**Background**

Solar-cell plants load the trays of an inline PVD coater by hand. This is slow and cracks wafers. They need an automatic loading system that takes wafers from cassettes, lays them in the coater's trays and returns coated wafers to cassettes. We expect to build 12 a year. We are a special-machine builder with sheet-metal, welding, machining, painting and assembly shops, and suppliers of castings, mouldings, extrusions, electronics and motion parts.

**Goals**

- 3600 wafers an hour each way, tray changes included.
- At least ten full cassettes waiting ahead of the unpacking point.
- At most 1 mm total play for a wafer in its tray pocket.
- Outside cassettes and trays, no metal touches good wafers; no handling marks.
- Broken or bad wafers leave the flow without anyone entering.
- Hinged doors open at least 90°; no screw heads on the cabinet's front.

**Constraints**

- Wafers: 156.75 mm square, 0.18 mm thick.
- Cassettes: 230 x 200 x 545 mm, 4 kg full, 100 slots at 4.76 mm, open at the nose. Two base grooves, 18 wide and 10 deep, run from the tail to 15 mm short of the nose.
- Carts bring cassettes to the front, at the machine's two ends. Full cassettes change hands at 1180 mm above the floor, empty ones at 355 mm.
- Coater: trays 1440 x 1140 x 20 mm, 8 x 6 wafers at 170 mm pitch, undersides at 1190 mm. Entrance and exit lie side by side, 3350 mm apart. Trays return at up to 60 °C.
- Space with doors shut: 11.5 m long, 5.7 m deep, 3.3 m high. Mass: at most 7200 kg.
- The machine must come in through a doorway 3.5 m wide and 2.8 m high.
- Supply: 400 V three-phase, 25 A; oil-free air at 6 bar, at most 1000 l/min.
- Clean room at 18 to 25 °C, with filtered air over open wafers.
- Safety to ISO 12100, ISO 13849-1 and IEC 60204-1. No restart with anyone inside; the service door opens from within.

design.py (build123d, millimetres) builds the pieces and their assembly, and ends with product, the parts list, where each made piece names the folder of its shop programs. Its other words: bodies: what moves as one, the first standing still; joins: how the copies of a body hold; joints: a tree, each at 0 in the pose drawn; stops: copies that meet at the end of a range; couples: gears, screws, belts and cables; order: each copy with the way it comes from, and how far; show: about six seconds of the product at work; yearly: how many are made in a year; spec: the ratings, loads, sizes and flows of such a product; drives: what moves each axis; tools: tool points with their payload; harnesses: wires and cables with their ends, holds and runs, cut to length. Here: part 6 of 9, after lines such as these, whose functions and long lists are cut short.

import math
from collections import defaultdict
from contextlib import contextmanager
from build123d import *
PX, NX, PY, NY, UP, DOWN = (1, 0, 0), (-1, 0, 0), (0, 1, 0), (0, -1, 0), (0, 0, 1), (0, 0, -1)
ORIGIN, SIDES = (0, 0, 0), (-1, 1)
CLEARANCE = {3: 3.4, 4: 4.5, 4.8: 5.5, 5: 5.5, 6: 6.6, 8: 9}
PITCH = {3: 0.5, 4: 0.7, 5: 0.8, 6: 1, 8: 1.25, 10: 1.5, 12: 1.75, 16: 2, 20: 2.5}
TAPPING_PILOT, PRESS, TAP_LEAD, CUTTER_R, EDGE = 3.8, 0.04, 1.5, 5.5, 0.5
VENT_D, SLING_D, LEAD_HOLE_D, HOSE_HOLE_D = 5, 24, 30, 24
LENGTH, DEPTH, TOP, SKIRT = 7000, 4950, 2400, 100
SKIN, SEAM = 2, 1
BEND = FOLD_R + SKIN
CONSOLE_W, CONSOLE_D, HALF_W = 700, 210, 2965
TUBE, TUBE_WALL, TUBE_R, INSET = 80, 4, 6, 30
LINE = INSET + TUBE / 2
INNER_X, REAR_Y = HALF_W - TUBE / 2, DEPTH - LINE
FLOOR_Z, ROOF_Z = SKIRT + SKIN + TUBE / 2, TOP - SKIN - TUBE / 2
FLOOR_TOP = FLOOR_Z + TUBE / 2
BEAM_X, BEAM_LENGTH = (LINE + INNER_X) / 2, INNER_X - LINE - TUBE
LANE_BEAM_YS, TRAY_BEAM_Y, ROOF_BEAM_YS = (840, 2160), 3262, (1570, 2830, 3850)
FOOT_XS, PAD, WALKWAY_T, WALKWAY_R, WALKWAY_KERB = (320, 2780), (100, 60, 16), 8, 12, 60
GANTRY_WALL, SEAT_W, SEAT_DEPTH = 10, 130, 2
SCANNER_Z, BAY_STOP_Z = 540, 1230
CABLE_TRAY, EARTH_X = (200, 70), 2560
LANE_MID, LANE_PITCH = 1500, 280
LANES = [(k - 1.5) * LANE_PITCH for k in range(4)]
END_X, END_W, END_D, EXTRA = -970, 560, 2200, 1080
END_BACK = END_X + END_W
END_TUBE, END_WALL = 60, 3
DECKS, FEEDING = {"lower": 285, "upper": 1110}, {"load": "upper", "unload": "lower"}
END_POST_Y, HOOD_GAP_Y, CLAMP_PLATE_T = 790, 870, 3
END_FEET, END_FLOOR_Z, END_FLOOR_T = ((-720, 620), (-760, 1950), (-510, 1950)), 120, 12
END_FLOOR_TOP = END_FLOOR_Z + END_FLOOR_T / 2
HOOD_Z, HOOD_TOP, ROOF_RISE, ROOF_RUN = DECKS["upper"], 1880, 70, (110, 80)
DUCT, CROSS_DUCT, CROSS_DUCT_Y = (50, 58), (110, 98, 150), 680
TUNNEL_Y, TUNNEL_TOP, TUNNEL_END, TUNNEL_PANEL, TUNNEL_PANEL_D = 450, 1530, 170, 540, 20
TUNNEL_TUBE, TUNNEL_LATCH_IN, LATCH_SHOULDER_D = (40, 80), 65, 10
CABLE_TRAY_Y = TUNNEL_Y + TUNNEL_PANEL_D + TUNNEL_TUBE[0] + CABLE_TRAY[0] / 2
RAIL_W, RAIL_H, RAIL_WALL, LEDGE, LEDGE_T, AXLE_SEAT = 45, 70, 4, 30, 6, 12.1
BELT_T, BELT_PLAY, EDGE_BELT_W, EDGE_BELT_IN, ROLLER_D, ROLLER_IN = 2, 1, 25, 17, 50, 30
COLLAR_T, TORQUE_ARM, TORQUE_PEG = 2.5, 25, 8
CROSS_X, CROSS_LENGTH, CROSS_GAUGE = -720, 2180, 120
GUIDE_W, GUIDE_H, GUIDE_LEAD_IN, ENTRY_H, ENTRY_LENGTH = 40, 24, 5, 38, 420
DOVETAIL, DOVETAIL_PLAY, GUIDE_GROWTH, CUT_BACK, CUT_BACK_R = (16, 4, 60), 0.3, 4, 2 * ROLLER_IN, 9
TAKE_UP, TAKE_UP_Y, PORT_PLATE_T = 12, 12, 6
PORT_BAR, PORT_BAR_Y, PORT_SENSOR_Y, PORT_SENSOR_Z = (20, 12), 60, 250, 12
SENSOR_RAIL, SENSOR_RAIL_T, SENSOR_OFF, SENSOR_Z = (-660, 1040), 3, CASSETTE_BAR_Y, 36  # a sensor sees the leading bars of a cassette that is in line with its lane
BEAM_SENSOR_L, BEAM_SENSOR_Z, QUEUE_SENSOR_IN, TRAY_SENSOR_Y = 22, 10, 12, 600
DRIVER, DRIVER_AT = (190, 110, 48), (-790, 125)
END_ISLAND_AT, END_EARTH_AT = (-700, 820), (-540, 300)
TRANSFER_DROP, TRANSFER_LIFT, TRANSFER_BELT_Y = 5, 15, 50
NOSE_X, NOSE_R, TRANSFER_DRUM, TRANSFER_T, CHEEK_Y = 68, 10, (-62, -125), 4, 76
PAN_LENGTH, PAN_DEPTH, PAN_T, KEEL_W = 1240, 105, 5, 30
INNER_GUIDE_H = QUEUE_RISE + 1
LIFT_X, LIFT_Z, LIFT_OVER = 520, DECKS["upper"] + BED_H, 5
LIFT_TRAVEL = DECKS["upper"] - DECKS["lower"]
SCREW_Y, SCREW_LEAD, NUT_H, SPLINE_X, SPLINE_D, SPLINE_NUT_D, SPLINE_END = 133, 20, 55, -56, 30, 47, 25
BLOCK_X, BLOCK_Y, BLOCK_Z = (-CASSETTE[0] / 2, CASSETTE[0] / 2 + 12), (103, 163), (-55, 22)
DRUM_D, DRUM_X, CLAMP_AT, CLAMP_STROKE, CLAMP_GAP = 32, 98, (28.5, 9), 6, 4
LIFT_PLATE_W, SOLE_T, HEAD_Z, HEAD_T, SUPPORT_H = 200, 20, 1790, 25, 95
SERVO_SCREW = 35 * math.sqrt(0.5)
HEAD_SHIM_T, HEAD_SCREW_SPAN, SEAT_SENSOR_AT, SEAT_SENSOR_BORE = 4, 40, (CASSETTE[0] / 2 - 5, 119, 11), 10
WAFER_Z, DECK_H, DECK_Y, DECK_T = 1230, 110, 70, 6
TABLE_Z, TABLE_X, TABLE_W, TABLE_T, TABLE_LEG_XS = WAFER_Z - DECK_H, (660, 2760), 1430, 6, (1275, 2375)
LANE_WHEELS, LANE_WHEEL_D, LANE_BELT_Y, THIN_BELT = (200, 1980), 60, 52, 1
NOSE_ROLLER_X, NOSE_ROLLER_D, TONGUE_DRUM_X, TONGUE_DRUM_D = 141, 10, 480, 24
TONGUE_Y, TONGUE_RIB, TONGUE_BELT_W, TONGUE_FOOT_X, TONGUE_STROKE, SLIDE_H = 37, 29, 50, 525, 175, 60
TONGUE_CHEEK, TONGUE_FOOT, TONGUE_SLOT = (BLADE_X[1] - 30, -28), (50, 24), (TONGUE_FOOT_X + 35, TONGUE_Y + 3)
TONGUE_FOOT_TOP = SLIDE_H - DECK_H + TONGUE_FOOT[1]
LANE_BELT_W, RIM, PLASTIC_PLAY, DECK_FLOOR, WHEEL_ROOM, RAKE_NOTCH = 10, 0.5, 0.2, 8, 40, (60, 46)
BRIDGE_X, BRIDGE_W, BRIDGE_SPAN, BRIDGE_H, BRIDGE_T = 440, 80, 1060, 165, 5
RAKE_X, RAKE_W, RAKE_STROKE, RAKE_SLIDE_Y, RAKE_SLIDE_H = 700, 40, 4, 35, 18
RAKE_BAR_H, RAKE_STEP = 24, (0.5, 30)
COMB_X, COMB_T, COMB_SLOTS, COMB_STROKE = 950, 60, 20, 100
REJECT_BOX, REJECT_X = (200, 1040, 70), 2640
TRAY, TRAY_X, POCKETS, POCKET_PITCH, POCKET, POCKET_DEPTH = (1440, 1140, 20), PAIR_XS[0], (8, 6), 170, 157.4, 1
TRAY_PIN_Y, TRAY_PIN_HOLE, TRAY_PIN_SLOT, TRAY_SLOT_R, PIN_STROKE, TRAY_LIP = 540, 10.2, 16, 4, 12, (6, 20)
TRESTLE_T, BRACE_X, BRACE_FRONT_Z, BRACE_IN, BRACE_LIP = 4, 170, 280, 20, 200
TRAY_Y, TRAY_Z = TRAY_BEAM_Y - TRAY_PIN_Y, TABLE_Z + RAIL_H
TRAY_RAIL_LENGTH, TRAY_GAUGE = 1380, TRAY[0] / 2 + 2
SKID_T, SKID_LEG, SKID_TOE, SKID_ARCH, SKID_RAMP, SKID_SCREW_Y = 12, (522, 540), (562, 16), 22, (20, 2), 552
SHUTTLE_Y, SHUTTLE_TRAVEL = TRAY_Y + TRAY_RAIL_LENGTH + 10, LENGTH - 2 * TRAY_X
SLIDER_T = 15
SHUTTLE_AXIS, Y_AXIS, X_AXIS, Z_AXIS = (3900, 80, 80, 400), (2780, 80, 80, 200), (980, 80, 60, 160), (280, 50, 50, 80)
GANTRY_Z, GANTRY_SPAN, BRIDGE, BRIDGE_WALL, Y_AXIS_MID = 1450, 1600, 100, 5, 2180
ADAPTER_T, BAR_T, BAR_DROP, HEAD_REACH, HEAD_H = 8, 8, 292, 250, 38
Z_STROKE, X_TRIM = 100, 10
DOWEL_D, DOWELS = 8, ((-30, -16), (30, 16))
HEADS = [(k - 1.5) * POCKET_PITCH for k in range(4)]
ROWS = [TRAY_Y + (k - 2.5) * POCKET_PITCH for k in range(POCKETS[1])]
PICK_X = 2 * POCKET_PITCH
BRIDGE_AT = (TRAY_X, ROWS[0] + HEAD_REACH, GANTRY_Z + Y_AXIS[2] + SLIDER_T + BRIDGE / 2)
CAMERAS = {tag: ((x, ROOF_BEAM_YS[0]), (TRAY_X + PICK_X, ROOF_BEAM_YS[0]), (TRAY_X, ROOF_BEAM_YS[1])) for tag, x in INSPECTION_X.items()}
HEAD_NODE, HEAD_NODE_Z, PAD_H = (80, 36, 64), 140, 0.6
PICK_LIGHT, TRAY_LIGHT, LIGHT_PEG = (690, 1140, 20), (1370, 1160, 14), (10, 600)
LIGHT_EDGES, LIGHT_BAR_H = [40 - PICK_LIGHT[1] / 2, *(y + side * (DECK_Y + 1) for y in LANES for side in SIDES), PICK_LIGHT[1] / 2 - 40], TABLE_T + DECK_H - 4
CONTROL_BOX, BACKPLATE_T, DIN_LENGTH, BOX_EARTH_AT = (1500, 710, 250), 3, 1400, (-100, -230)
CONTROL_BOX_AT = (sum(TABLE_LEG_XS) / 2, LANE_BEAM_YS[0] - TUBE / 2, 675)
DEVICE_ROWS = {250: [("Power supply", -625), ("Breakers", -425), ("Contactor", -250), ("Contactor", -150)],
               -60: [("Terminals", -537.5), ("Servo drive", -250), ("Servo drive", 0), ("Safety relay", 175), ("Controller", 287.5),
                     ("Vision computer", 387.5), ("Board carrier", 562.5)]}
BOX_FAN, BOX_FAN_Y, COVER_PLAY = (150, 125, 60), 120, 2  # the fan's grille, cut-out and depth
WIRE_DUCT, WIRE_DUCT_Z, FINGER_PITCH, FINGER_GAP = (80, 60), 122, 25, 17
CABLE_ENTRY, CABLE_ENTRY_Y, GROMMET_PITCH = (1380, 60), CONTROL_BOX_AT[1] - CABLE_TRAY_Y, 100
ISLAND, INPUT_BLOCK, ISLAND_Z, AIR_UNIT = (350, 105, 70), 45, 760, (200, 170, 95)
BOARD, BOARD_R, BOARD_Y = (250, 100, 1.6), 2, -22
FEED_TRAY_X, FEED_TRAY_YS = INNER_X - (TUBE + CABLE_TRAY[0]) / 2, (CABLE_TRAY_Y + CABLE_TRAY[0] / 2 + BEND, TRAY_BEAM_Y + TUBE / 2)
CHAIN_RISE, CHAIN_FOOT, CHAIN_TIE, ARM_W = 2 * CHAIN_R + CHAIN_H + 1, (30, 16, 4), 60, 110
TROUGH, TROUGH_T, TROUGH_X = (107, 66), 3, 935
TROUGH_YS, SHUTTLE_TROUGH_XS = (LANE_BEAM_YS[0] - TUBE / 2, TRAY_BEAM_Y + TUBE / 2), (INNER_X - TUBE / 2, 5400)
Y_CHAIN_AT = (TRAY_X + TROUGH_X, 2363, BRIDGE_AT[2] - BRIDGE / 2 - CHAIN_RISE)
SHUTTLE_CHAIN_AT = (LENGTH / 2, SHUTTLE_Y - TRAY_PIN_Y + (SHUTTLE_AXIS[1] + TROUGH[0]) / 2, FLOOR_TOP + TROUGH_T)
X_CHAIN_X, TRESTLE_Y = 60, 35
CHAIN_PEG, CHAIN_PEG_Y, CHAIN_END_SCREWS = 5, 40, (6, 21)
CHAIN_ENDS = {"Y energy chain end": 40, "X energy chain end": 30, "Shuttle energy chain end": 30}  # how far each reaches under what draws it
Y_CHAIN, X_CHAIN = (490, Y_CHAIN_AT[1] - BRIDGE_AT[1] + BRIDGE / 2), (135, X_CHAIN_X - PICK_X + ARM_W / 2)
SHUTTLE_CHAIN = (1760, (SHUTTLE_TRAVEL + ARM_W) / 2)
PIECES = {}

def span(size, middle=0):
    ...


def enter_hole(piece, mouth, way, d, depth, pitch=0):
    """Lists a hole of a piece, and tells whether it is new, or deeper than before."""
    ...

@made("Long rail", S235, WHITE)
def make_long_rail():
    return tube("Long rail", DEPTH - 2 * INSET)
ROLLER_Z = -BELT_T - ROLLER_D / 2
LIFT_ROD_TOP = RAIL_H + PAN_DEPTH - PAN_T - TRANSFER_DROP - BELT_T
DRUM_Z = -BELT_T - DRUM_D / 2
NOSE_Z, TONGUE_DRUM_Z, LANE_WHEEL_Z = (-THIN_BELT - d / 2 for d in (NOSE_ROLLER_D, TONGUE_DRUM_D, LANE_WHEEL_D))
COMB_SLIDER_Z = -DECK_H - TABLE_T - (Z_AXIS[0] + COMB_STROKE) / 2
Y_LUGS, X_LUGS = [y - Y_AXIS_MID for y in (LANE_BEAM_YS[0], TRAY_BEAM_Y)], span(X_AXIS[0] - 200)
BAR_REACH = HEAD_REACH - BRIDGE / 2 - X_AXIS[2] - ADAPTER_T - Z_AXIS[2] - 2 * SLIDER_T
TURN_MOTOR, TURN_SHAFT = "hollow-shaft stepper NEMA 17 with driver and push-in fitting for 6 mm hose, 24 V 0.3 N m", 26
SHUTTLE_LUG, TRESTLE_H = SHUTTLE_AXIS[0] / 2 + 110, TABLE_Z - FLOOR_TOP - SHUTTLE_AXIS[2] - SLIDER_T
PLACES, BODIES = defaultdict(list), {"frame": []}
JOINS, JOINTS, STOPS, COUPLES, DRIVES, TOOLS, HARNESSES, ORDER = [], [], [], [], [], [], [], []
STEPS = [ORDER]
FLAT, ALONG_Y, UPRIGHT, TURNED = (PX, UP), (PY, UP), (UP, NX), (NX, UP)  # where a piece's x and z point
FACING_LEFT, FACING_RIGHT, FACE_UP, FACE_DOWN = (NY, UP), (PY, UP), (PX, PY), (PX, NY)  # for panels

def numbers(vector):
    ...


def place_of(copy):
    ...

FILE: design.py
def add_hole(copy, mouth, way, d, depth, pitch=0):
    """Enters a hole, given in the machine's frame, with the copy's piece; the shop drills on beyond its taps."""
    piece, back = copy.rpartition("-")[0], place_of(copy).inverse()
    depth += TAP_LEAD * pitch * ("folder" in PIECES[piece])
    start, end = ((back * Pos(Vector(mouth) + Vector(way) * k)).position for k in (0, depth))
    new = enter_hole(piece, numbers(start), numbers((end - start) / depth), d, round(depth, 3), pitch)
    if new and pitch and "bought" in PIECES[piece]:
        PIECES[piece]["threads"].append({"male": False, "d": d, "pitch": pitch, "from": numbers(start), "to": numbers(end)})


def join(kind, copy, *others):
    JOINS.extend([copy, other, kind] for other in others)
    return copy


def screw_in(copy, host):
    """Taps the host for the threaded stud or nose of a bought piece."""
    thread = PIECES[copy.rpartition("-")[0]]["threads"][0]
    root, tip = ((place_of(copy) * Pos(thread[end])).position for end in ("from", "to"))
    add_hole(host, root, (tip - root).normalized(), thread["d"], (tip - root).length + 2 * thread["pitch"], thread["pitch"])
    return copy


def dowel_holes(copy, slider, depth):
    """Reamed seats for the dowels of a z slider."""
    for at in DOWELS:
        Site(place_of(slider)).hole(copy, (*at, Z_AXIS[2] + SLIDER_T), UP, DOWEL_D, depth)


def joint_named(name):
    return next(joint for joint in JOINTS if joint["name"] == name)


def drive(joint, by, rated, peak, speed, brake=False):
    DRIVES.append({"joint": joint, "by": list(by), "rated": rated, "peak": peak, "speed": speed, "brake": brake})


class Site:
    """A frame in which a module is laid out. A mirrored one serves the right half."""

    def __init__(self, place=Location(), mirrored=False):
        self.place, self.mirrored = place, mirrored

    def at(self, point, lie=FLAT):
        return Site(self.place * Plane(point, *lie).location, self.mirrored)

    def unmirrored(self):
        """The same place for a module that is turned round, not mirrored, in the right half."""
        return Site(Plane(self.point(ORIGIN), self.way(PX), self.way(UP)).location)

    def point(self, point):
        x, y, z = (self.place * Pos(point)).position
        return numbers((LENGTH - x if self.mirrored else x, y, z))

    def way(self, way):
        return numbers(Vector(self.point(way)) - Vector(self.point(ORIGIN)))

    def copy(self, piece, at=ORIGIN, lie=FLAT, body="frame", even="x"):
        """Places a copy. Mirrored, it is the piece's other hand, or the piece turned over across the axis along which it is even."""
        if self.mirrored and piece + " right" in PIECES:
            piece += " right"
        x, z = (Vector(self.way(way)) * (-1 if self.mirrored and even == axis else 1) for way, axis in zip(lie, "xz"))
        PLACES[piece].append(Plane(self.point(at), x, z).location)
        name = f"{piece}-{len(PLACES[piece])}"
        BODIES.setdefault(body, []).append(name)
        return name

    def find(self, piece, near=ORIGIN):
        """The copy of a piece, or of its other hand, that stands next to a point."""
        piece += " right" * (self.mirrored and piece + " right" in PIECES)
        point = self.point(near)
        gaps = [math.dist(place.position, point) for place in PLACES[piece]]
        return f"{piece}-{gaps.index(min(gaps)) + 1}"

    def step(self, names, way=UP, travel=100):
        """A step of the assembly; a list of moves in place of the way is a path."""
        moves = {"path": [self.way(move) for move in way]} if isinstance(way, list) else {"from": self.way(way), "travel": travel}
        STEPS[-1].append({"put": list(names), **(moves if STEPS[-1] else {})})
        return names

    def put(self, piece, at=ORIGIN, lie=FLAT, way=UP, travel=100, **how):
        return self.step([self.copy(piece, at, lie, **how)], way, travel)[0]

    def unit(self, pieces, bodies, at=ORIGIN, lie=FLAT, way=UP, travel=100, even="x"):
        """The parts of a bought unit, in one step."""
        return self.step([self.copy(piece, at, lie, body, even) for piece, body in zip(pieces, bodies)], way, travel)

    def member(self, piece, at, lie, *welded_to, way=UP, even="y"):
        return join("weld", self.put(piece, at, lie, way, even=even), *welded_to)

    def belts(self, piece, body="frame"):
        """Belts are led round their wheels and welded endless."""
        names = [self.copy(piece, body=body)]
        STEPS[-1].append({"put": names, "in_place": "threaded"})
        return names

    @contextmanager
    def group(self, name, way=UP, travel=100):
        STEPS.append([])
        yield
        steps = STEPS.pop()
        STEPS[-1].append({"group": name, "steps": steps})
        self.step(["@" + name], way, travel)

    def hole(self, copy, mouth, way, d, depth):
        add_hole(copy, self.point(mouth), self.way(way), d, depth)

    def screws(self, kind, d, length, way, through, *seats, body="frame", travel=0, path=None, within=0):
        """Screws that point along way through [(copy or None for a gap, thickness), ...]; a seat is (tapped copy, place under the head).

        within is the width of a tube in which the heads lie: its far wall gets a hole for head and key."""
        piece = f"{kind} screw {'' if kind == 'Tapping' else 'M'}{d}x{length}"
        if piece not in PIECES:
            PIECES[piece] = {"bought": {"Cap": "ISO4762 M", "Hex": "ISO4017 M", "Button": "ISO7380 M", "Tapping": "TAPPING "}[kind] + f"{d}x{length}"}
        way, names = Vector(way), []
        for host, head in seats:
            names.append(self.copy(piece, head, (Plane(ORIGIN, z_dir=-way).x_dir, -way), body))
            grip = 0
            for copy, thick in through:
                if copy:
                    self.hole(copy, Vector(head) + way * grip, way, CLEARANCE[d], thick)
                grip += thick
            if within:
                copy, wall = through[0]
                self.hole(copy, Vector(head) - way * (within - wall), way, 1.5 * d + 3, wall)
            pitch = PITCH.get(d, 0)
            add_hole(host, self.point(Vector(head) + way * grip), self.way(way), d if pitch else TAPPING_PILOT, length - grip + 2 * pitch, pitch)
        self.step(names, path or -way, travel or within + length + 2)

    def hinge(self, name, on, at, axis, **more):
        axis = numbers(Vector(self.way(axis)) * (-1 if self.mirrored else 1))
        JOINTS.append({"name": name, "type": "hinge", "on": on, "moves": name, "at": self.point(at), "axis": axis, **more})

    def slide(self, name, on, at, axis, travel, **more):
        JOINTS.append({"name": name, "type": "slide", "on": on, "moves": name, "at": self.point(at), "axis": self.way(axis), "range": list(travel), **more})


def main_frame(s, tag):
    """One half's welded frame on its feet, with the lane table and the elevators' portal."""
    f, post_z = {}, (FLOOR_Z + ROOF_Z) / 2
    front, rear = LANE_BEAM_YS
    shuttle_ys = span(2 * TRAY_PIN_Y, SHUTTLE_Y)
    f["inner sill"] = s.member("Long rail", (INNER_X, DEPTH / 2, FLOOR_Z), ALONG_Y)
    for y in (front, rear, *shuttle_ys):
        f["floor", y] = s.member("Floor beam", (BEAM_X, y, FLOOR_Z), FLAT, f["inner sill"])
    f["rear sill"] = s.member("Wall beam", (BEAM_X, REAR_Y, FLOOR_Z), FLAT, f["inner sill"])
    beams = [copy for key, copy in f.items() if key != "inner sill"]
    f["end sill"] = s.member("End sill", (LINE, (front + REAR_Y) / 2, FLOOR_Z), ALONG_Y, *beams)
    f["front sill"] = s.member("Front sill", (BEAM_X - TUBE / 2, LINE, FLOOR_Z), FLAT, f["inner sill"])
    f["tie"] = s.member("Sill tie", (TUNNEL_END + TUBE / 2, (LINE + front) / 2, FLOOR_Z), ALONG_Y, f["front sill"], f["floor", front], even="z")
    for x, y in ((x, y) for x in FOOT_XS for y in (front, rear, shuttle_ys[1])):
        s.member("Foot", (x, y, 0), FLAT, f["floor", y], way=DOWN)
        s.hole(f["floor", y], (x, y, SKIRT + SKIN), UP, 22, TUBE_WALL)
    for x, sill, ys in ((LINE, "end sill", (LINE, front, rear, TRAY_BEAM_Y, REAR_Y)), (INNER_X, "inner sill", (LINE, front, TRAY_BEAM_Y, REAR_Y))):
        for y in ys:
            piece = "Post" if y != TRAY_BEAM_Y else "Scanner post" if x == LINE else "Post" if s.mirrored else "Button post"
            f["post", x, y] = s.member(piece, (x, y, post_z), UPRIGHT, f["front sill" if x == y else sill], even="z")
        f["top", x] = s.member("Long rail", (x, DEPTH / 2, ROOF_Z), ALONG_Y, *(f["post", x, y] for y in ys))
    for y in (LINE, front, *ROOF_BEAM_YS, REAR_Y):
        f["roof", y] = s.member("Wall beam" if y in (LINE, REAR_Y) else "Roof beam", (BEAM_X, y, ROOF_Z), FLAT, f["top", LINE], f["top", INNER_X])
    for key, piece, top in (("gantry", "Rear gantry beam", GANTRY_Z + SEAT_DEPTH), ("tray", "Tray beam", TABLE_Z)):
        f[key, TRAY_BEAM_Y] = s.member(piece, (BEAM_X, TRAY_BEAM_Y, top - TUBE / 2), FLAT, *(f["post", x, TRAY_BEAM_Y] for x in (LINE, INNER_X)), way=NY)
    for level, top in DECKS.items():
        f["queue", level] = s.member("Queue beam", (LINE, LANE_MID, top - TUBE / 2), ALONG_Y, f["post", LINE, front], f["post", LINE, rear], way=NX)
    lanes = s.at((0, LANE_MID, 0)).unmirrored()
    f["sole"] = lanes.member("Sole plate", (LIFT_X, 0, FLOOR_TOP), FLAT, f["floor", front], f["floor", rear])
    for y in LANE_BEAM_YS:
        f["portal", y] = s.member("Elevator post", (LIFT_X, y, (FLOOR_TOP + SOLE_T + HEAD_Z) / 2 + HEAD_T), UPRIGHT if y == front else (UP, PX), f["sole"], even="z")
        for x in TABLE_LEG_XS:
            f["leg", x, y] = s.member("Table leg", (x, y, (FLOOR_TOP + TABLE_Z - TABLE_T) / 2), UPRIGHT, f["floor", y])
    f["table"] = lanes.member("Lane table", (0, 0, TABLE_Z), FACE_UP, *(f["leg", x, y] for x in TABLE_LEG_XS for y in LANE_BEAM_YS))
    f["gantry", front] = s.member("Front gantry beam", ((LIFT_X + INNER_X) / 2, front, GANTRY_Z + SEAT_DEPTH - TUBE / 2), FLAT, f["portal", front], f["post", INNER_X, front], way=NY)
    f["cable tray"] = s.member("Cable tray", ((TUNNEL_END + HALF_W) / 2, CABLE_TRAY_Y, FLOOR_TOP), FLAT, f["tie"], f["inner sill"])
    f["feed tray"] = s.member("Feed tray", (FEED_TRAY_X, sum(FEED_TRAY_YS) / 2, FLOOR_TOP), ALONG_Y, f["floor", front], f["floor", rear])
    f["chain tray"] = s.member("Gantry chain tray", (Y_CHAIN_AT[0], sum(TROUGH_YS) / 2, Y_CHAIN_AT[2]), ALONG_Y, f["gantry", front], f["gantry", TRAY_BEAM_Y], way=DOWN)
    f["earth"] = s.member("Earth stud", (EARTH_X, front, FLOOR_TOP), FLAT, f["floor", front], even="x")
    return f


def rollers(s, name, family, places, host, on, rating, way=NY, travel=30, gauge=0):
    """A motor roller and an idler, each screwed into the host, pegged in it or laid in take-up slots; gives the two axles and shells."""
    out = []
    for (x, z), role, joint in zip(places, ("motor", "idler"), (name, name + " idler")):
        fixed, shell = s.unit([f"{family} {role} axle", f"{family} {role} roller"], [on, joint], (x, 0, z), way=way, travel=travel)
        if any(thread["male"] for thread in PIECES[f"{family} {role} axle"]["threads"]):
            screw_in(fixed, host)
        elif role == "motor":
            for d, drop in ((AXLE_SEAT, 0), (TORQUE_PEG + 0.2, TORQUE_ARM)):
                s.hole(host, (x, gauge, z - drop), PY, d, 2 * RAIL_WALL)
        s.hinge(joint, on, (x, 0, z), PY)
        out.append((fixed, shell))
    drive(name, out[0], *rating)
    return out


def belt_couple(name, driver, idler, belts):
    COUPLES.append({"follows": name + " idler", "drive": name, "between": [idler, driver], "belt": belts[0]})


def roller_places(length):
    return [(side * (length / 2 - ROLLER_IN), ROLLER_Z) for side in (1, -1)]


def edge_conveyor(s, name, family, length, gauge, on, rating, take_up=False):
    """Two rails with a motor roller, an idler and two belts, along the site's x."""
    places = roller_places(length)
    with s.group(name + " conveyor"):
        first = s.put(family + " rail", (0, gauge, 0), body=on)
        (_, driver), (idler_axle, idler) = rollers(s, name, family, places, first, on, rating, gauge=gauge)
        second = s.put(family + " rail far", (0, -gauge, 0), TURNED, NY, 30, body=on)
        for x, z in places[:1] if take_up else places:
            s.hole(second, (x, -gauge, z), NY, AXLE_SEAT, 2 * RAIL_WALL)
        belt_couple(name, driver, idler, s.belts(family + " belt", on))
        if take_up:
            end_plate = s.put("Port plate", (-length / 2, 0, 0), way=NX, even="y")
            seats = [(idler_axle, (-length / 2 - PORT_PLATE_T, y, ROLLER_Z)) for y in span(2 * (gauge + TAKE_UP_Y))]
            s.screws("Hex", 5, 50, PX, [(end_plate, PORT_PLATE_T), (None, ROLLER_IN - 6)], *seats)
    return {1: first, -1: second}


def tray_conveyor(s, name, supports, on="frame"):
    """The site lies at the conveyor's middle, on the belts; supports: front and rear."""
    c = s.at(ORIGIN, ALONG_Y)
    rails = edge_conveyor(c, name, "Tray", TRAY_RAIL_LENGTH, TRAY_GAUGE, on, (4, 9, 900))
    for side, rail in rails.items():
        seats = [(host, (x, side * (TRAY_GAUGE + 25), -BELT_T)) for host, x in zip(supports, span(2 * TRAY_PIN_Y))]
        c.screws("Cap", 6, 80, DOWN, [(rail, RAIL_H - BELT_T)], *seats, body=on)
    return c, rails[1]


def hang_chain(s, piece, end, host, moving, body="frame"):
    """The site lies at the chain's fixed end, with its x toward the bend; gives the moving end's site, bracket and body."""
    e, x = s.at((end, 0, CHAIN_RISE)), -CHAIN_FOOT[0] / 2
    chain, bracket = s.step([s.copy(piece, body=body, even="y"), e.copy(piece + " end", body=moving, even="y")])
    s.screws("Button", 6, 10, DOWN, [(chain, CHAIN_FOOT[2])], (host, (x, 0, CHAIN_FOOT[2])), body=body)
    for y in span(2 * CHAIN_PEG_Y):
        s.hole(host, (x, y, 0), DOWN, CHAIN_PEG + 0.2, BRIDGE_WALL)
    return e, bracket, moving


def tow_chain(s, bracket, body, host, thick, within=0):
    """Screws a chain's moving end to what draws it."""
    tip = -CHAIN_ENDS[bracket.rpartition("-")[0]]
    s.screws("Cap", 6, 20, DOWN, [(host, thick)], *((bracket, (tip + x, 0, thick)) for x in CHAIN_END_SCREWS), body=body, within=within)


def tray_station(s, tag, f):
    t = Site().at(s.point((TRAY_X, TRAY_Y, TRAY_Z)))
    supports = (f["table"], f["tray", TRAY_BEAM_Y])
    for host, y, end in zip(supports, span(2 * TRAY_PIN_Y), ("front", "rear")):
        name = f"{tag} {end} tray pin"
        pair = t.unit(["Pin cylinder", "Locating pin"], ["frame", name], (0, y, -RAIL_H), (s.way(PX), UP))
        screw_in(pair[0], host)
        t.slide(name, "frame", (0, y, 0), UP, (0, PIN_STROKE))
        drive(name, pair, 180, 180, 100)
    screw_in(t.put("Tray stop", (0, -TRAY[1] / 2 - 12, -RAIL_H)), f["table"])
    join("rests", t.put("Tray backlight", (0, 0, -RAIL_H)), *supports)
    for host, side in zip(supports, SIDES):
        t.hole(host, (side * LIGHT_PEG[1], side * TRAY_PIN_Y, -RAIL_H), DOWN, LIGHT_PEG[0] + 0.5, TABLE_T)
    x = s.way(NX)[0] * POCKET_PITCH
    skid = t.put("Tray skid", (x, 0, -RAIL_H))
    t.screws("Cap", 5, 25, DOWN, [(skid, SKID_TOE[1])], *((host, (x, y, SKID_TOE[1] - RAIL_H)) for host, y in zip(supports, span(2 * SKID_SCREW_Y))), travel=RAIL_H + 30)
    tray_conveyor(t, tag + " tray belts", supports)


def shuttle(frames):
    """It carries a tray conveyor along the rear bay between the two stations. A tray stops between two beams, and the shuttle moves only while both are clear."""
    s, pairs, ys = Site(), [], span(2 * TRAY_PIN_Y, SHUTTLE_Y)
    for y in ys:
        pair = s.step([s.copy("Shuttle axis", (LENGTH / 2, y, FLOOR_TOP)), s.copy("Shuttle slider", (LENGTH - TRAY_X, y, FLOOR_TOP), body="shuttle")])
        seats = [(f["floor", y], (LENGTH / 2 + side * SHUTTLE_LUG, v, FLOOR_TOP + 10)) for f, side in zip(frames, SIDES) for v in span(44, y)]
        s.screws("Cap", 8, 16, DOWN, [(pair[0], 10)], *seats)
        pairs.append(pair)
    guide_tray = s.put("Shuttle chain tray", (sum(SHUTTLE_TROUGH_XS) / 2, *SHUTTLE_CHAIN_AT[1:]))
    seats = [(pairs[0][0], (x, ys[0] + SHUTTLE_AXIS[1] / 2 + TROUGH_T, FLOOR_TOP + 52)) for x in (LENGTH / 2, SHUTTLE_TROUGH_XS[1] - 100)]
    s.screws("Button", 6, 10, NY, [(guide_tray, TROUGH_T)], *seats)
    chain = hang_chain(s.at(SHUTTLE_CHAIN_AT), "Shuttle energy chain", SHUTTLE_CHAIN[1], guide_tray, "shuttle")
    t = s.at((LENGTH - TRAY_X, 0, TABLE_Z - TRESTLE_H))
    with t.group("shuttle carriage"):
        trestles = [t.put("Trestle", (0, ys[0], 0), body="shuttle")]
        arm = join("weld", s.put("Towing arm", (LENGTH - TRAY_X, ys[0] + TRESTLE_Y, SHUTTLE_CHAIN_AT[2] + CHAIN_RISE), way=PY, body="shuttle"), trestles[0])
        brace = t.put("Trestle brace", (0, ys[0] + TRESTLE_Y, 0), way=PY, body="shuttle")
        trestles.append(t.put("Trestle", (0, ys[1], 0), way=PY, body="shuttle"))
        join("weld", brace, *trestles)
    for trestle, (_, slider), y in zip(trestles, pairs, ys):
        t.screws("Cap", 8, 16, DOWN, [(trestle, TRESTLE_T)], *((slider, (x, y, TRESTLE_T)) for x in span(2 * BRACE_X + 30)), body="shuttle")
    tow_chain(*chain, arm, TRESTLE_T)
    s.slide("shuttle", "frame", (LENGTH - TRAY_X, SHUTTLE_Y, FLOOR_TOP), PX, (-SHUTTLE_TRAVEL, 0))
    drive("shuttle", pairs[0], 670, 2000, 1000)
    c, rail = tray_conveyor(s.at((LENGTH - TRAY_X, SHUTTLE_Y, TRAY_Z)), "shuttle belts", trestles, "shuttle")
    for x in span(2 * TRAY_SENSOR_Y):
        screw_in(c.put("Beam sensor", (x, TRAY_GAUGE + TRAY_LIP[0], BEAM_SENSOR_Z), way=PY, travel=10, body="shuttle"), rail)


def elevators(s, tag, f):
    bank = s.at((LIFT_X, LANE_MID, 0)).unmirrored()
    top, screws = HEAD_Z + HEAD_T, []
    for k, y in enumerate(LANES, 1):
        name, e = f"{tag} elevator {k}", bank.at((0, y, 0))
        c, turning = e.at((0, 0, LIFT_Z)), name + " screw"
        bush = join("press", e.put("Screw bush", (0, SCREW_Y, FLOOR_TOP)), f["sole"])
        with e.group(name + " carriage", [(0, 0, 80), (-250, 0, 0)]):
            carriage = c.put("Carriage", body=name)
            shaft, guide_nut = c.step([e.copy("Spline shaft", (SPLINE_X, SCREW_Y, FLOOR_TOP)), c.copy("Spline nut", (SPLINE_X, SCREW_Y, BLOCK_Z[1]), body=name)], UP, 1050)
            join("press", guide_nut, carriage)
            (_, driver), (_, idler) = rollers(c, name + " belts", "Platform", [(DRUM_X, DRUM_Z), (-DRUM_X, DRUM_Z)], carriage, name, (0.8, 1.6, 720))
            belt_couple(name + " belts", driver, idler, c.belts("Platform belt", name))
            at = (CLAMP_AT[0], BLOCK_Y[1], CLAMP_AT[1])
            clamp = c.unit(["Clamp cylinder", "Clamp plunger"], [name, name + " clamp"], at, way=PY)
            screw_in(clamp[0], carriage)
            c.hole(carriage, (at[0], at[1] - 13, BLOCK_Z[1]), DOWN, 8, BLOCK_Z[1] - at[2])
            u, v, w = SEAT_SENSOR_AT
            c.hole(carriage, (u, BLOCK_Y[1], w), NY, SEAT_SENSOR_BORE, BLOCK_Y[1] - v)
            screw_in(c.put("Seat sensor", SEAT_SENSOR_AT, way=PY, travel=60, body=name), carriage)
            screw, nut = c.step([e.copy("Ball screw", (0, SCREW_Y, top), body=turning), c.copy("Ball nut", (0, SCREW_Y, BLOCK_Z[0]), body=name)], DOWN, 800)
            screw_in(nut, carriage)
        low = -LIFT_TRAVEL - LIFT_OVER
        c.slide(name, "frame", (SPLINE_X, SCREW_Y, 0), UP, (low, LIFT_OVER))
        STOPS.extend([{"joint": name, "at": low, "between": [nut, bush]}, {"joint": name, "at": LIFT_OVER, "between": [guide_nut, shaft]}])
        e.hinge(turning, "frame", (0, SCREW_Y, top), UP)
        COUPLES.append({"follows": turning, "drive": name, "ratio": -360 / SCREW_LEAD, "between": [screw, nut], "unit": True})
        c.slide(name + " clamp", name, at, NY, (0, CLAMP_STROKE))
        drive(name + " clamp", clamp, 40, 40, 50)
        TOOLS.append({"on": carriage, "at": c.point(ORIGIN), "payload_kg": 4})
        screws.append(screw)
    head = bank.put("Head plate", (0, 0, HEAD_Z))
    shim = bank.put("Head shim", (0, LANE_BEAM_YS[0] + TUBE / 2 - LANE_MID, HEAD_Z))
    for y, way in zip(LANE_BEAM_YS, (PY, NY)):
        seats = [(head, (x, y + way[1] * (TUBE / 2 - TUBE_WALL), HEAD_Z + HEAD_T / 2)) for x in span(HEAD_SCREW_SPAN, LIFT_X)]
        s.screws("Cap", 8, 25, way, [(f["portal", y], TUBE_WALL)] + [(shim, HEAD_SHIM_T)] * (way == bank.way(PY)), *seats, within=TUBE)
    for k, (y, screw) in enumerate(zip(LANES, screws), 1):
        name, m = f"{tag} elevator {k}", bank.at((0, y + SCREW_Y, top))
        turning = name + " screw"
        housing, _ = m.unit(["Support housing", "Support inner ring"], ["frame", turning])
        motor = m.unit(["Servo case", "Servo shaft"], ["frame", turning], (0, 0, SUPPORT_H))
        join("clamp", motor[1], screw)
        m.screws("Cap", 5, 120, DOWN, [(motor[0], 8), (housing, SUPPORT_H)], *((head, (side * SERVO_SCREW, side * SERVO_SCREW, SUPPORT_H + 8)) for side in SIDES), travel=265)
        drive(name, motor, 360, 1070, 300, brake=True)


def from_below(s, f, d, length, host, places):
    """Screws up through the lane table; the site's z = 0 is the top of the wafer belts."""
    s.screws("Cap", d, length, UP, [(f["table"], TABLE_T)], *((host, (x, y, -DECK_H - TABLE_T)) for x, y in places))


def wafer_lane(s, name, f):
    """A lane on the table, and the tongue that runs between its belts."""
    lane, tongue = name.format("lane"), name.format("tongue")
    x0, x1 = LANE_WHEELS
    middle, floor = TONGUE_FOOT_X - TONGUE_STROKE / 2, DECK_FLOOR - DECK_H
    with s.group(lane + " conveyor", travel=120):
        deck = s.put("Lane deck")
        motor = s.unit(["Lane motor axle", "Lane motor roller"], ["frame", lane], (x1, 0, LANE_WHEEL_Z), way=[(0, -5.8, 0), (80, 0, 0)])
        screw_in(motor[0], deck)
        spool = s.put("Lane spool", (x0, 0, LANE_WHEEL_Z), way=NX, body=lane + " idler")
        join("press", s.put("Spool axle", (x0, 0, LANE_WHEEL_Z), way=NY, travel=150), deck)
        belt_couple(lane, motor[1], spool, s.belts("Lane belt"))
    from_below(s, f, 5, 14, deck, [(COMB_X + 300, 0)])
    pair = s.step([s.copy("Tongue slide", (middle, 0, floor)), s.copy("Tongue slider", (TONGUE_FOOT_X, 0, floor), body=tongue)], [(-20, 0, 0), (0, 0, 120)])
    s.screws("Cap", 5, 25, UP, [(f["table"], TABLE_T), (deck, DECK_FLOOR)], *((pair[0], (x, 0, -DECK_H - TABLE_T)) for x in span(220, middle)))
    s.hinge(lane, "frame", (x1, 0, LANE_WHEEL_Z), PY)
    s.hinge(lane + " idler", "frame", (x0, 0, LANE_WHEEL_Z), PY)
    drive(lane, motor, 0.9, 1.8, 950)
    running = tongue + " belts"
    with s.group(tongue + " blade"):
        blade = s.put("Tongue", body=tongue)
        motor = s.unit(["Tongue motor axle", "Tongue motor roller"], [tongue, running], (TONGUE_DRUM_X, 0, TONGUE_DRUM_Z), way=NY)
        screw_in(motor[0], blade)
        nose = s.put("Nose roller", (NOSE_ROLLER_X, 0, NOSE_Z), way=NX, body=running + " idler")
        join("press", s.put("Nose pin", (NOSE_ROLLER_X, -35, NOSE_Z), (PX, PY), NY, body=tongue), blade)
        belt_couple(running, motor[1], nose, s.belts("Tongue belt", tongue))
    s.screws("Cap", 5, 35, DOWN, [(blade, TONGUE_FOOT[1])], *((pair[1], (x, 0, TONGUE_FOOT_TOP)) for x in span(28, TONGUE_FOOT_X)), body=tongue)
    s.slide(tongue, "frame", (TONGUE_FOOT_X, 0, SLIDE_H - DECK_H), NX, (0, TONGUE_STROKE))
    s.hinge(running, tongue, (TONGUE_DRUM_X, 0, TONGUE_DRUM_Z), PY)
    s.hinge(running + " idler", tongue, (NOSE_ROLLER_X, 0, NOSE_Z), PY)
    drive(tongue, pair, 180, 180, 400)
    drive(running, motor, 0.09, 0.2, 2300)


def wafer_lanes(s, tag, f):
    """Buffer comb, centring rakes, four lanes, sensor bridge, backlight and reject box."""
    bank = s.at((LIFT_X, LANE_MID, WAFER_Z)).unmirrored()
    name, x = tag + " buffer", COMB_X + COMB_T / 2 + SLIDER_T + Z_AXIS[2]
    hanging = (DOWN, NX)
    with bank.group(name + " unit", DOWN, 220):
        pair = bank.step([bank.copy("Z axis", (x, 0, COMB_SLIDER_Z + COMB_STROKE / 2), hanging), bank.copy("Z slider", (x, 0, COMB_SLIDER_Z), hanging, name)])
        comb = bank.put("Buffer comb", (COMB_X, 0, 0), way=NX, body=name)
        dowel_holes(comb, pair[1], 2 * DOWEL_D)
        bank.screws("Flange", 6, 70, PX, [(comb, COMB_T)], *((pair[1], (COMB_X - COMB_T / 2, 0, z)) for z in span(50, COMB_SLIDER_Z)), body=name)
    bank.screws("Cap", 6, 16, DOWN, [(f["table"], TABLE_T)], *((pair[0], (x - 22, side * 15, -DECK_H)) for side in SIDES))
    bank.slide(name, "frame", (COMB_X, 0, COMB_SLIDER_Z), UP, (0, COMB_STROKE))
    drive(name, pair, 360, 1070, 200, brake=True)
    x, y, slides = RAKE_W / 4, RAKE_SLIDE_Y - RAKE_STROKE / 2, []
    for k, lie in enumerate((FLAT, TURNED), 1):
        name, r = f"{tag} rake {k}", bank.at((RAKE_X, 0, 0), lie)
        pair = r.step([r.copy("Rake slide", (x, y, -DECK_H), ALONG_Y), r.copy("Rake slider", (x, RAKE_SLIDE_Y, -DECK_H), ALONG_Y, name)])
        from_below(r, f, 3, 12, pair[0], [(x, v) for v in span(54, y)])
        slides.append((name, r, pair))
    for name, r, pair in slides:
        rake = r.put("Centring rake", (0, 0, RAKE_SLIDE_H - DECK_H), way=PX, travel=60, body=name)
        r.screws("Cap", 4, 30, DOWN, [(rake, RAKE_BAR_H)], *((pair[1], (x, v, RAKE_SLIDE_H - DECK_H + RAKE_BAR_H)) for v in (RAKE_SLIDE_Y - 16, RAKE_SLIDE_Y)), body=name)
        r.slide(name, "frame", (x, y, RAKE_SLIDE_H - DECK_H), NY, (0, RAKE_STROKE))
        drive(name, pair, 60, 60, 50)
    for k, y in enumerate(LANES, 1):
        wafer_lane(bank.at((0, y, 0)), f"{tag} {{}} {k}", f)
    b = bank.at((BRIDGE_X, 0, -DECK_H))
    bridge = b.put("Sensor bridge", travel=400)
    b.screws("Cap", 5, 14, DOWN, [(bridge, BRIDGE_T)], *((f["table"], (0, side * (BRIDGE_SPAN / 2 + 28), BRIDGE_T)) for side in SIDES))
    for sensor in b.step([b.copy("Optical sensor", (0, y, BRIDGE_H + BRIDGE_T), FACE_DOWN) for y in LANES], travel=20):
        screw_in(sensor, bridge)
    b = bank.at((TRAY_X + PICK_X - LIFT_X, 0, -DECK_H - TABLE_T))
    light = b.put("Pick backlight", way=DOWN, travel=LIGHT_BAR_H + 10)
    b.screws("Cap", 6, 16, UP, [(light, 10)], *((f["table"], (0, y, -10)) for y in span(PICK_LIGHT[1] - 24)))
    join("rests", bank.put("Reject box", (REJECT_X - LIFT_X, 0, -DECK_H), FACE_DOWN), f["table"])


def gantry(half, tag, f):
    """Two y axes, a bridge with the x axis, the z axis and four turning heads."""
    y_name, x_name, z_name = (f"{tag} gantry {axis}" for axis in "yxz")
    s, inward = Site().at(half.point((TRAY_X, 0, GANTRY_Z))), half.way(PX)[0]
    bridge_y, sliders = BRIDGE_AT[1], []
    y_chain = hang_chain(half.at(Y_CHAIN_AT, FACING_LEFT), "Y energy chain", Y_CHAIN[1], f["chain tray"], y_name)
    for x in span(GANTRY_SPAN):
        pair = s.step([s.copy("Y axis", (x, Y_AXIS_MID, 0), ALONG_Y), s.copy("Y slider", (x, bridge_y, 0), ALONG_Y, y_name)])
        s.screws("Cap", 8, 20, DOWN, [(pair[0], 10)], *((f["gantry", y], (x + side * 50, y, 10)) for y in (LANE_BEAM_YS[0], TRAY_BEAM_Y) for side in SIDES))
        sliders.append((pair[1], x))
    s.slide(y_name, "frame", (0, bridge_y, Y_AXIS[2]), PY, (LANE_MID + LANES[0] - ROWS[0] - 2, ROWS[-1] - ROWS[0] + 2))
    drive(y_name, pair, 340, 1000, 2000)
    b = s.at((0, bridge_y, Y_AXIS[2] + SLIDER_T + BRIDGE / 2))
    a = b.at((0, -BRIDGE / 2, 0), FACE_DOWN)
    with b.group(tag + " bridge"):
        bridge = b.put("Bridge", body=y_name)
        x_chain = hang_chain(half.at(BRIDGE_AT).at((X_CHAIN_X, 0, BRIDGE / 2), TURNED), "X energy chain", X_CHAIN[1], bridge, x_name, y_name)
        pair = a.step([a.copy("X axis", lie=((inward, 0, 0), UP), body=y_name), a.copy("X slider", (inward * PICK_X, 0, 0), body=x_name)])
        a.screws("Cap", 8, 20, UP, [(bridge, BRIDGE_WALL)], *((pair[0], (x, 0, -BRIDGE_WALL)) for x in X_LUGS), body=y_name, within=BRIDGE)
    seats = [(slider, (x, side * 30, BRIDGE_WALL - BRIDGE / 2)) for slider, x in sliders for side in SIDES]
    b.screws("Cap", 8, 16, DOWN, [(bridge, BRIDGE_WALL)], *seats, body=y_name, within=BRIDGE)
    tow_chain(*y_chain, bridge, BRIDGE_WALL, BRIDGE)
    a.slide(x_name, y_name, (inward * PICK_X, 0, X_AXIS[2]), (inward, 0, 0), (-2 * PICK_X - X_TRIM, X_TRIM))
    drive(x_name, pair, 360, 1070, 1000)
    a = a.at((inward * PICK_X, 0, X_AXIS[2] + SLIDER_T))
    adapter = a.put("Axis adapter", body=x_name)
    a.screws("Cap", 6, 16, DOWN, [(adapter, ADAPTER_T)], *((pair[1], (side * 65, side * 25, ADAPTER_T)) for side in SIDES), body=x_name)
    tow_chain(*x_chain, adapter, ADAPTER_T)
    a = a.at((0, 0, ADAPTER_T), ALONG_Y)
    pair = a.step([a.copy("Z axis", body=x_name), a.copy("Z slider", (Z_STROKE / 2, 0, 0), body=z_name)])
    a.screws("Cap", 6, 16, DOWN, [(pair[0], 10)], *((adapter, (side * 10, side * 35, 10)) for side in SIDES), body=x_name)
    a.slide(z_name, x_name, (Z_STROKE / 2, 0, Z_AXIS[2]), PX, (-Z_STROKE, 0))
    drive(z_name, pair, 360, 1070, 500, brake=True)
    g = b.at((inward * PICK_X, -HEAD_REACH, Z_STROKE / 2 - BAR_DROP))
    with g.group(tag + " gripper", NY):
        bar = g.put("Gripper bar", body=z_name)
        for k, x in enumerate(HEADS, 1):
            name = f"{tag} head {k}"
            motor = g.unit(["Head motor", "Head shaft"], [z_name, name], (x, 0, BAR_T))
            g.screws("Cap", 3, 12, UP, [(bar, BAR_T)], *((motor[0], (x + side * 15.5, side * 15.5, 0)) for side in SIDES), body=z_name)
            face = (x, 0, BAR_T + 12 - TURN_SHAFT - HEAD_H)
            head = g.put("Bernoulli head", face, way=DOWN, body=name)
            screw_in(motor[1], head)
            g.hinge(name, z_name, face, UP, range=[-5, 5])
            drive(name, motor, 0.3, 0.4, 360)
            TOOLS.append({"on": head, "at": g.point(face), "payload_kg": 0.012})
        n = g.at((0, BAR_REACH - BAR_T, HEAD_NODE_Z))
        node = n.put("Head node", way=NY, body=z_name)
        n.screws("Cap", 6, 16, PY, [(node, 10)], (bar, (0, -10, 0)), body=z_name, travel=50)
        n.hole(bar, (0, 0, 20), PY, 5.2, BAR_T)
    dowel_holes(bar, pair[1], BAR_T)
    g.screws("Cap", 6, 20, PY, [(bar, BAR_T)], *((pair[1], (0, BAR_REACH - BAR_T, z)) for z in span(50, BAR_DROP)), body=z_name)


def cameras(s, tag, f):
    """One inspects the wafers, one finds them in the pick zone, one finds the tray's pockets.

    Coated wafers are inspected where the gantry sets them down. A bad one is lifted again while the belts carry the good ones four places on;
    it is laid back, and as the belts return by those four places it alone runs off into the reject box."""
    for x, y in CAMERAS[tag]:
        screw_in(s.put("Camera", (x, y, ROOF_Z - TUBE / 2), way=DOWN, travel=20, even="y"), f["roof", y])


def bay_guards(s, f):
    """A scanner at the rear bay's end, and a stop button where the walkway opens on the bay."""
    screw_in(s.put("Safety scanner", (LINE + TUBE / 2, TRAY_BEAM_Y, SCANNER_Z), FACING_RIGHT, PX, 20), f["post", LINE, TRAY_BEAM_Y])
    if not s.mirrored:
        b, post = s.at((HALF_W, TRAY_BEAM_Y, BAY_STOP_Z), FACING_RIGHT), f["post", INNER_X, TRAY_BEAM_Y]
        pair = b.unit(["Stop box", "Stop box button"], ["frame", "bay stop"], way=NY)
        screw_in(pair[0], post)
        b.slide("bay stop", "frame", ORIGIN, PY, (0, 4), holds_by=list(pair))


def valve_island(s, name, host, piece="Valve island"):
    """It gets its hoses on the bench."""
    with s.group(name):
        island = s.put(piece)
    s.screws("Cap", 6, 20, DOWN, [(island, 10)], *((host, (0, y, 10)) for y in span(ISLAND[1] - 35)), travel=ISLAND[2] + 10)
    return island


def control_box(s, tag, f):
    """It hangs on the table's front legs, behind the door pair; the valves stay outside, behind the outer leg."""
    (w, h, deep), c = CONTROL_BOX, s.at(CONTROL_BOX_AT)
    p, legs = c.at((0, -SKIN - BACKPLATE_T, 0)), [f["leg", x, LANE_BEAM_YS[0]] for x in TABLE_LEG_XS]
    f["island"] = valve_island(s.at((TABLE_LEG_XS[0], LANE_BEAM_YS[0] + TUBE / 2, ISLAND_Z), (NX, PY)), tag + " valves", legs[0], "Main valve island")
    with c.group(tag + " control box", NY):
        box = f["box"] = c.put("Control box", lie=TURNED)
        f["box earth"] = c.member("Earth stud", (SKIN - w / 2, *BOX_EARTH_AT), (NY, PX), box, way=PX, even="x")
    with c.group(tag + " backplate", NY, deep + 10):
        back = c.put("Backplate", (0, -SKIN, 0))
        for z, row in DEVICE_ROWS.items():
            rail = p.member("DIN rail", (0, 0, z), FLAT, back, way=NY, even="x")
            for copy in p.step([p.copy(piece, (x, 0, z)) for piece, x in row], NY):
                join("snap", copy, rail)
        f["board"] = join("snap", p.put("Lane board", (row[-1][1], BOARD_Y, z), FACE_DOWN, NY), copy)
        f["wire duct"] = join("glue", p.put("Wire duct", (0, 0, WIRE_DUCT_Z), way=NY), back)
    p.screws("Button", 6, 16, PY, [(back, BACKPLATE_T), (box, SKIN)], *((leg, (x - CONTROL_BOX_AT[0], 0, z)) for leg, x in zip(legs, TABLE_LEG_XS) for z in span(h - 100)))
    f["fan"] = join("snap", c.put("Box fan", (0, -BOX_FAN_Y, h / 2), travel=BOX_FAN[2] + 5), box)
    f["entry"] = join("snap", c.put("Cable entry", (0, -CABLE_ENTRY_Y, SKIN - h / 2), way=[(0, 0, 15), (0, -deep, 0)]), box)


def close_control_box(s, f):
    (w, h, deep), c = CONTROL_BOX, s.at(CONTROL_BOX_AT)
    cover = c.put("Control box cover", (0, -deep - BEND, 0), way=NY)
    c.screws("Tapping", 4.8, 13, DOWN, [(cover, SKIN)], *((f["box"], (side * w / 3, 14 - deep, h / 2 + SKIN)) for side in SIDES))

def end_frame(s, tag, extra, main):
    """The end module's welded frame with the tunnel's side frame; the site has the left module's coordinates."""
    f, half = {}, END_TUBE / 2
    outer, back, ys = END_X + half, END_BACK - half, (half, END_D - half)
    middle, low, high = (SKIRT + HOOD_Z) / 2, SKIRT + half, HOOD_Z - half
    with s.group(tag + " end frame", NX, 300):
        f["back", "low"] = s.member("End long rail", (back, END_D / 2, low), ALONG_Y)
        for y in ys:
            f["post", back, y] = s.member("End back post" if y > half else "End post", (back, y, middle), UPRIGHT, f["back", "low"], even="z")
        f["middle post"] = s.member("End middle post", (back, END_POST_Y, middle), UPRIGHT, f["back", "low"], even="z")
        f["queue", "lower"] = s.member("End queue rail", (back, (END_POST_Y + ys[1]) / 2, DECKS["lower"] - half), ALONG_Y, f["middle post"], f["post", back, ys[1]], way=PX)
        f["queue", "upper"] = s.member("End long rail", (back, END_D / 2, high), ALONG_Y, f["middle post"], *(f["post", back, y] for y in ys))
        for y in ys:
            levels = {**({"low": low} if y == half else {}), "lower": DECKS["lower"] - half, "upper": high}
            for level, z in levels.items():
                f[level, y] = s.member("End short rail", (END_X + END_W / 2, y, z), FLAT, f["post", back, y], way=NX)
            f["post", outer, y] = s.member("End back post" if y > half else "End post", (outer, y, middle), UPRIGHT, *(f[level, y] for level in levels), way=NX, even="z")
        floor = f["floor"] = s.member("End floor", (END_X + END_W / 2, END_D / 2, END_FLOOR_Z), FLAT, f["back", "low"], f["post", outer, ys[1]], way=DOWN, even="z")
        f["dock"] = s.member("Dock rail", (outer, END_D / 2, low), ALONG_Y, *(f["post", outer, y] for y in ys), floor, way=NX, even="z")
        f["grip"] = s.member("Grip rail", (outer, END_D / 2, high), ALONG_Y, *(f["post", outer, y] for y in ys), even="z")
        f["junction"] = s.member("Duct junction", (END_X, CROSS_DUCT_Y, SKIRT + END_TUBE), FLAT, f["dock"])
        y, wide, end = TUNNEL_Y + TUNNEL_PANEL_D + TUNNEL_TUBE[0] / 2, TUNNEL_TUBE[1], TUNNEL_END + extra
        first = f["tunnel post"] = s.member("Tunnel post", (END_BACK + wide / 2, y, (SKIRT + TUNNEL_TOP) / 2), UPRIGHT, f["back", "low"], f["queue", "upper"], way=PX)
        for key, z in (("tunnel low", SKIRT + wide / 2), ("tunnel top", TUNNEL_TOP - wide / 2)):
            f[key] = s.member("Tunnel rail" + " long" * bool(extra), ((END_BACK + end) / 2, y, z), FLAT, first, way=PX)
        last = s.member("Tunnel post", (end - wide / 2, y, (SKIRT + TUNNEL_TOP) / 2), UPRIGHT, f["tunnel low"], f["tunnel top"], way=PX)
        f["tray"] = s.member("Tunnel tray" + " long" * bool(extra), ((END_BACK + end) / 2, CABLE_TRAY_Y, FLOOR_TOP), FLAT, first, last)
        s.member("Recess liner", (extra, 0, 0), FLAT, last, way=NY, even="x")
        s.member("End rear panel", (END_X + END_W / 2, END_D, 0), FLAT, *(f["post", x, ys[1]] for x in (outer, back)), way=PY, even="x")
        f["earth"] = s.member("Earth stud", (*END_EARTH_AT, END_FLOOR_TOP), TURNED, floor, even="x")
        for copy in s.step([s.copy("Small foot", (*at, 0)) for at in END_FEET], DOWN, 50):
            screw_in(copy, floor)
        join("press", s.put("Tunnel foot", (end - wide / 2, y, 0), way=DOWN, travel=50), last)
    for v in span(END_D / 2, END_D / 2):
        s.hole(floor, (back - TUBE, v, END_FLOOR_TOP), DOWN, SLING_D, END_FLOOR_T)
    s.screws("Cap", 6, 90, NX, [(main["tie"], TUBE)], (last, (end + TUBE, y, FLOOR_Z)))
    d = s.at((*DRIVER_AT, END_FLOOR_TOP))
    driver = f["driver"] = d.put("Roller driver")
    d.screws("Cap", 5, 14, DOWN, [(driver, 4)], *((floor, (x, 0, 4)) for x in span(DRIVER[0] + 20)))
    f["island"] = valve_island(s.at((*END_ISLAND_AT, END_FLOOR_TOP)), tag + " end valves", floor)
    return f


def transfer(s, name, pan_copy):
    """A lifting twin-belt unit between the cross conveyor's belts; the site's z = 0 is its belts' top."""
    lift, running = name + " lift", name + " belts"
    cylinder = s.unit(["Lift cylinder", "Lift rod"], ["frame", lift], (0, 0, -BELT_T - LIFT_ROD_TOP), FACING_LEFT)
    screw_in(cylinder[0], pan_copy)
    at = (TRANSFER_DRUM[0], CHEEK_Y, TRANSFER_DRUM[1])
    with s.group(name + " head", [(0, 0, PAN_T + TRANSFER_LIFT + 3), (14, 0, 0)]):
        deck = s.put("Transfer deck", body=lift)
        motor = s.unit(["Transfer motor", "Transfer drum"], [lift, running], at, way=PY, travel=160)
        screw_in(motor[0], deck)
        s.belts("Transfer belt", lift)
    screw_in(cylinder[1], deck)
    s.slide(lift, "frame", ORIGIN, UP, (0, TRANSFER_LIFT))
    s.hinge(running, lift, at, PY)
    drive(lift, cylinder, 290, 290, 60)
    drive(running, motor, 0.9, 1.8, 720)


def cross_conveyor(s, tag, level, f):
    """On the outgoing level a beam halts the belts when a cassette reaches the port; the lanes' stops keep the next ones until it is taken."""
    name, z = f"{tag} {level}", DECKS[level] + RAIL_H
    c, pan_x = s.at((CROSS_X, END_D / 2, z), ALONG_Y), LANE_MID - END_D / 2
    line, pan_xs, rib_top = CROSS_GAUGE + GUIDE_W / 2, span(4 * LANE_PITCH, pan_x), DOVETAIL[1] - BELT_T
    with c.group(name + " cross module", travel=200):
        with c.group(name + " transfers"):
            pan_copy = c.put("Transfer pan", (pan_x, 0, -RAIL_H))
            for k, y in enumerate(LANES, 1):
                transfer(s.at((CROSS_X, LANE_MID, z - TRANSFER_DROP)).unmirrored().at((0, y, 0)), f"{name} transfer {k}", pan_copy)
        rails = edge_conveyor(c, name + " cross belts", "Cross", CROSS_LENGTH, CROSS_GAUGE, "frame", (2, 5, 560), take_up=True)
        c.screws("Button", 6, 10, UP, [(pan_copy, PAN_T)], *((rails[-1], (x, -line, -RAIL_H - PAN_T)) for x in pan_xs))
        guides = {side: c.put(piece, (0, side * line, -BELT_T), way=NX, travel=CROSS_LENGTH + 10, even="y") for side, piece in zip(SIDES, ("Inner guide", "Outer guide"))}
        r = c.at((0, line, GUIDE_H - BELT_T))
        strip = r.put("Sensor rail", travel=60)
        stack = [(strip, SENSOR_RAIL_T), (None, GUIDE_H - DOVETAIL[1]), (rails[1], RAIL_H + rib_top)]
        r.screws("Cap", 6, 100, DOWN, stack, *((pan_copy, (x, 0, SENSOR_RAIL_T)) for x in pan_xs))
        for x in pan_xs:
            r.hole(guides[1], (x, 0, 0), DOWN, 5 + 2 * GUIDE_GROWTH, GUIDE_H)
        for sensor in r.step([r.copy("Optical sensor", (pan_x + v + SENSOR_OFF, -9, SENSOR_Z)) for v in LANES], PY, 20):
            screw_in(sensor, strip)
    for side, high in zip(SIDES, (INNER_GUIDE_H, GUIDE_H)):
        seats = [(f[level, y], (y - END_D / 2, side * line, rib_top)) for y in (END_TUBE / 2, END_D - END_TUBE / 2)]
        for (_, (x, y, _)), top, d in zip(seats, (ENTRY_H, high), (10.2, 10 + 2 * GUIDE_GROWTH)):
            c.hole(guides[side], (x, y, top - BELT_T), DOWN, d, top)
        c.screws("Cap", 6, 80, DOWN, [(rails[side], RAIL_H + rib_top)], *seats, travel=200)
    if level == "upper":
        b = s.at((CROSS_X, PORT_BAR_Y, z + ENTRY_H - BELT_T))
        bar = b.put("Port bar")
        b.screws("Tapping", 4.8, 32, DOWN, [(bar, PORT_BAR[1])], *((guides[side], (-side * line, 0, PORT_BAR[1])) for side in SIDES))
    if level != FEEDING[tag]:
        at = (PORT_SENSOR_Y - END_D / 2, -CROSS_GAUGE - GUIDE_W, PORT_SENSOR_Z)
        c.hole(guides[-1], at, PY, 11, GUIDE_W)
        screw_in(c.put("Beam sensor", at, TURNED, NY, 10), guides[-1])
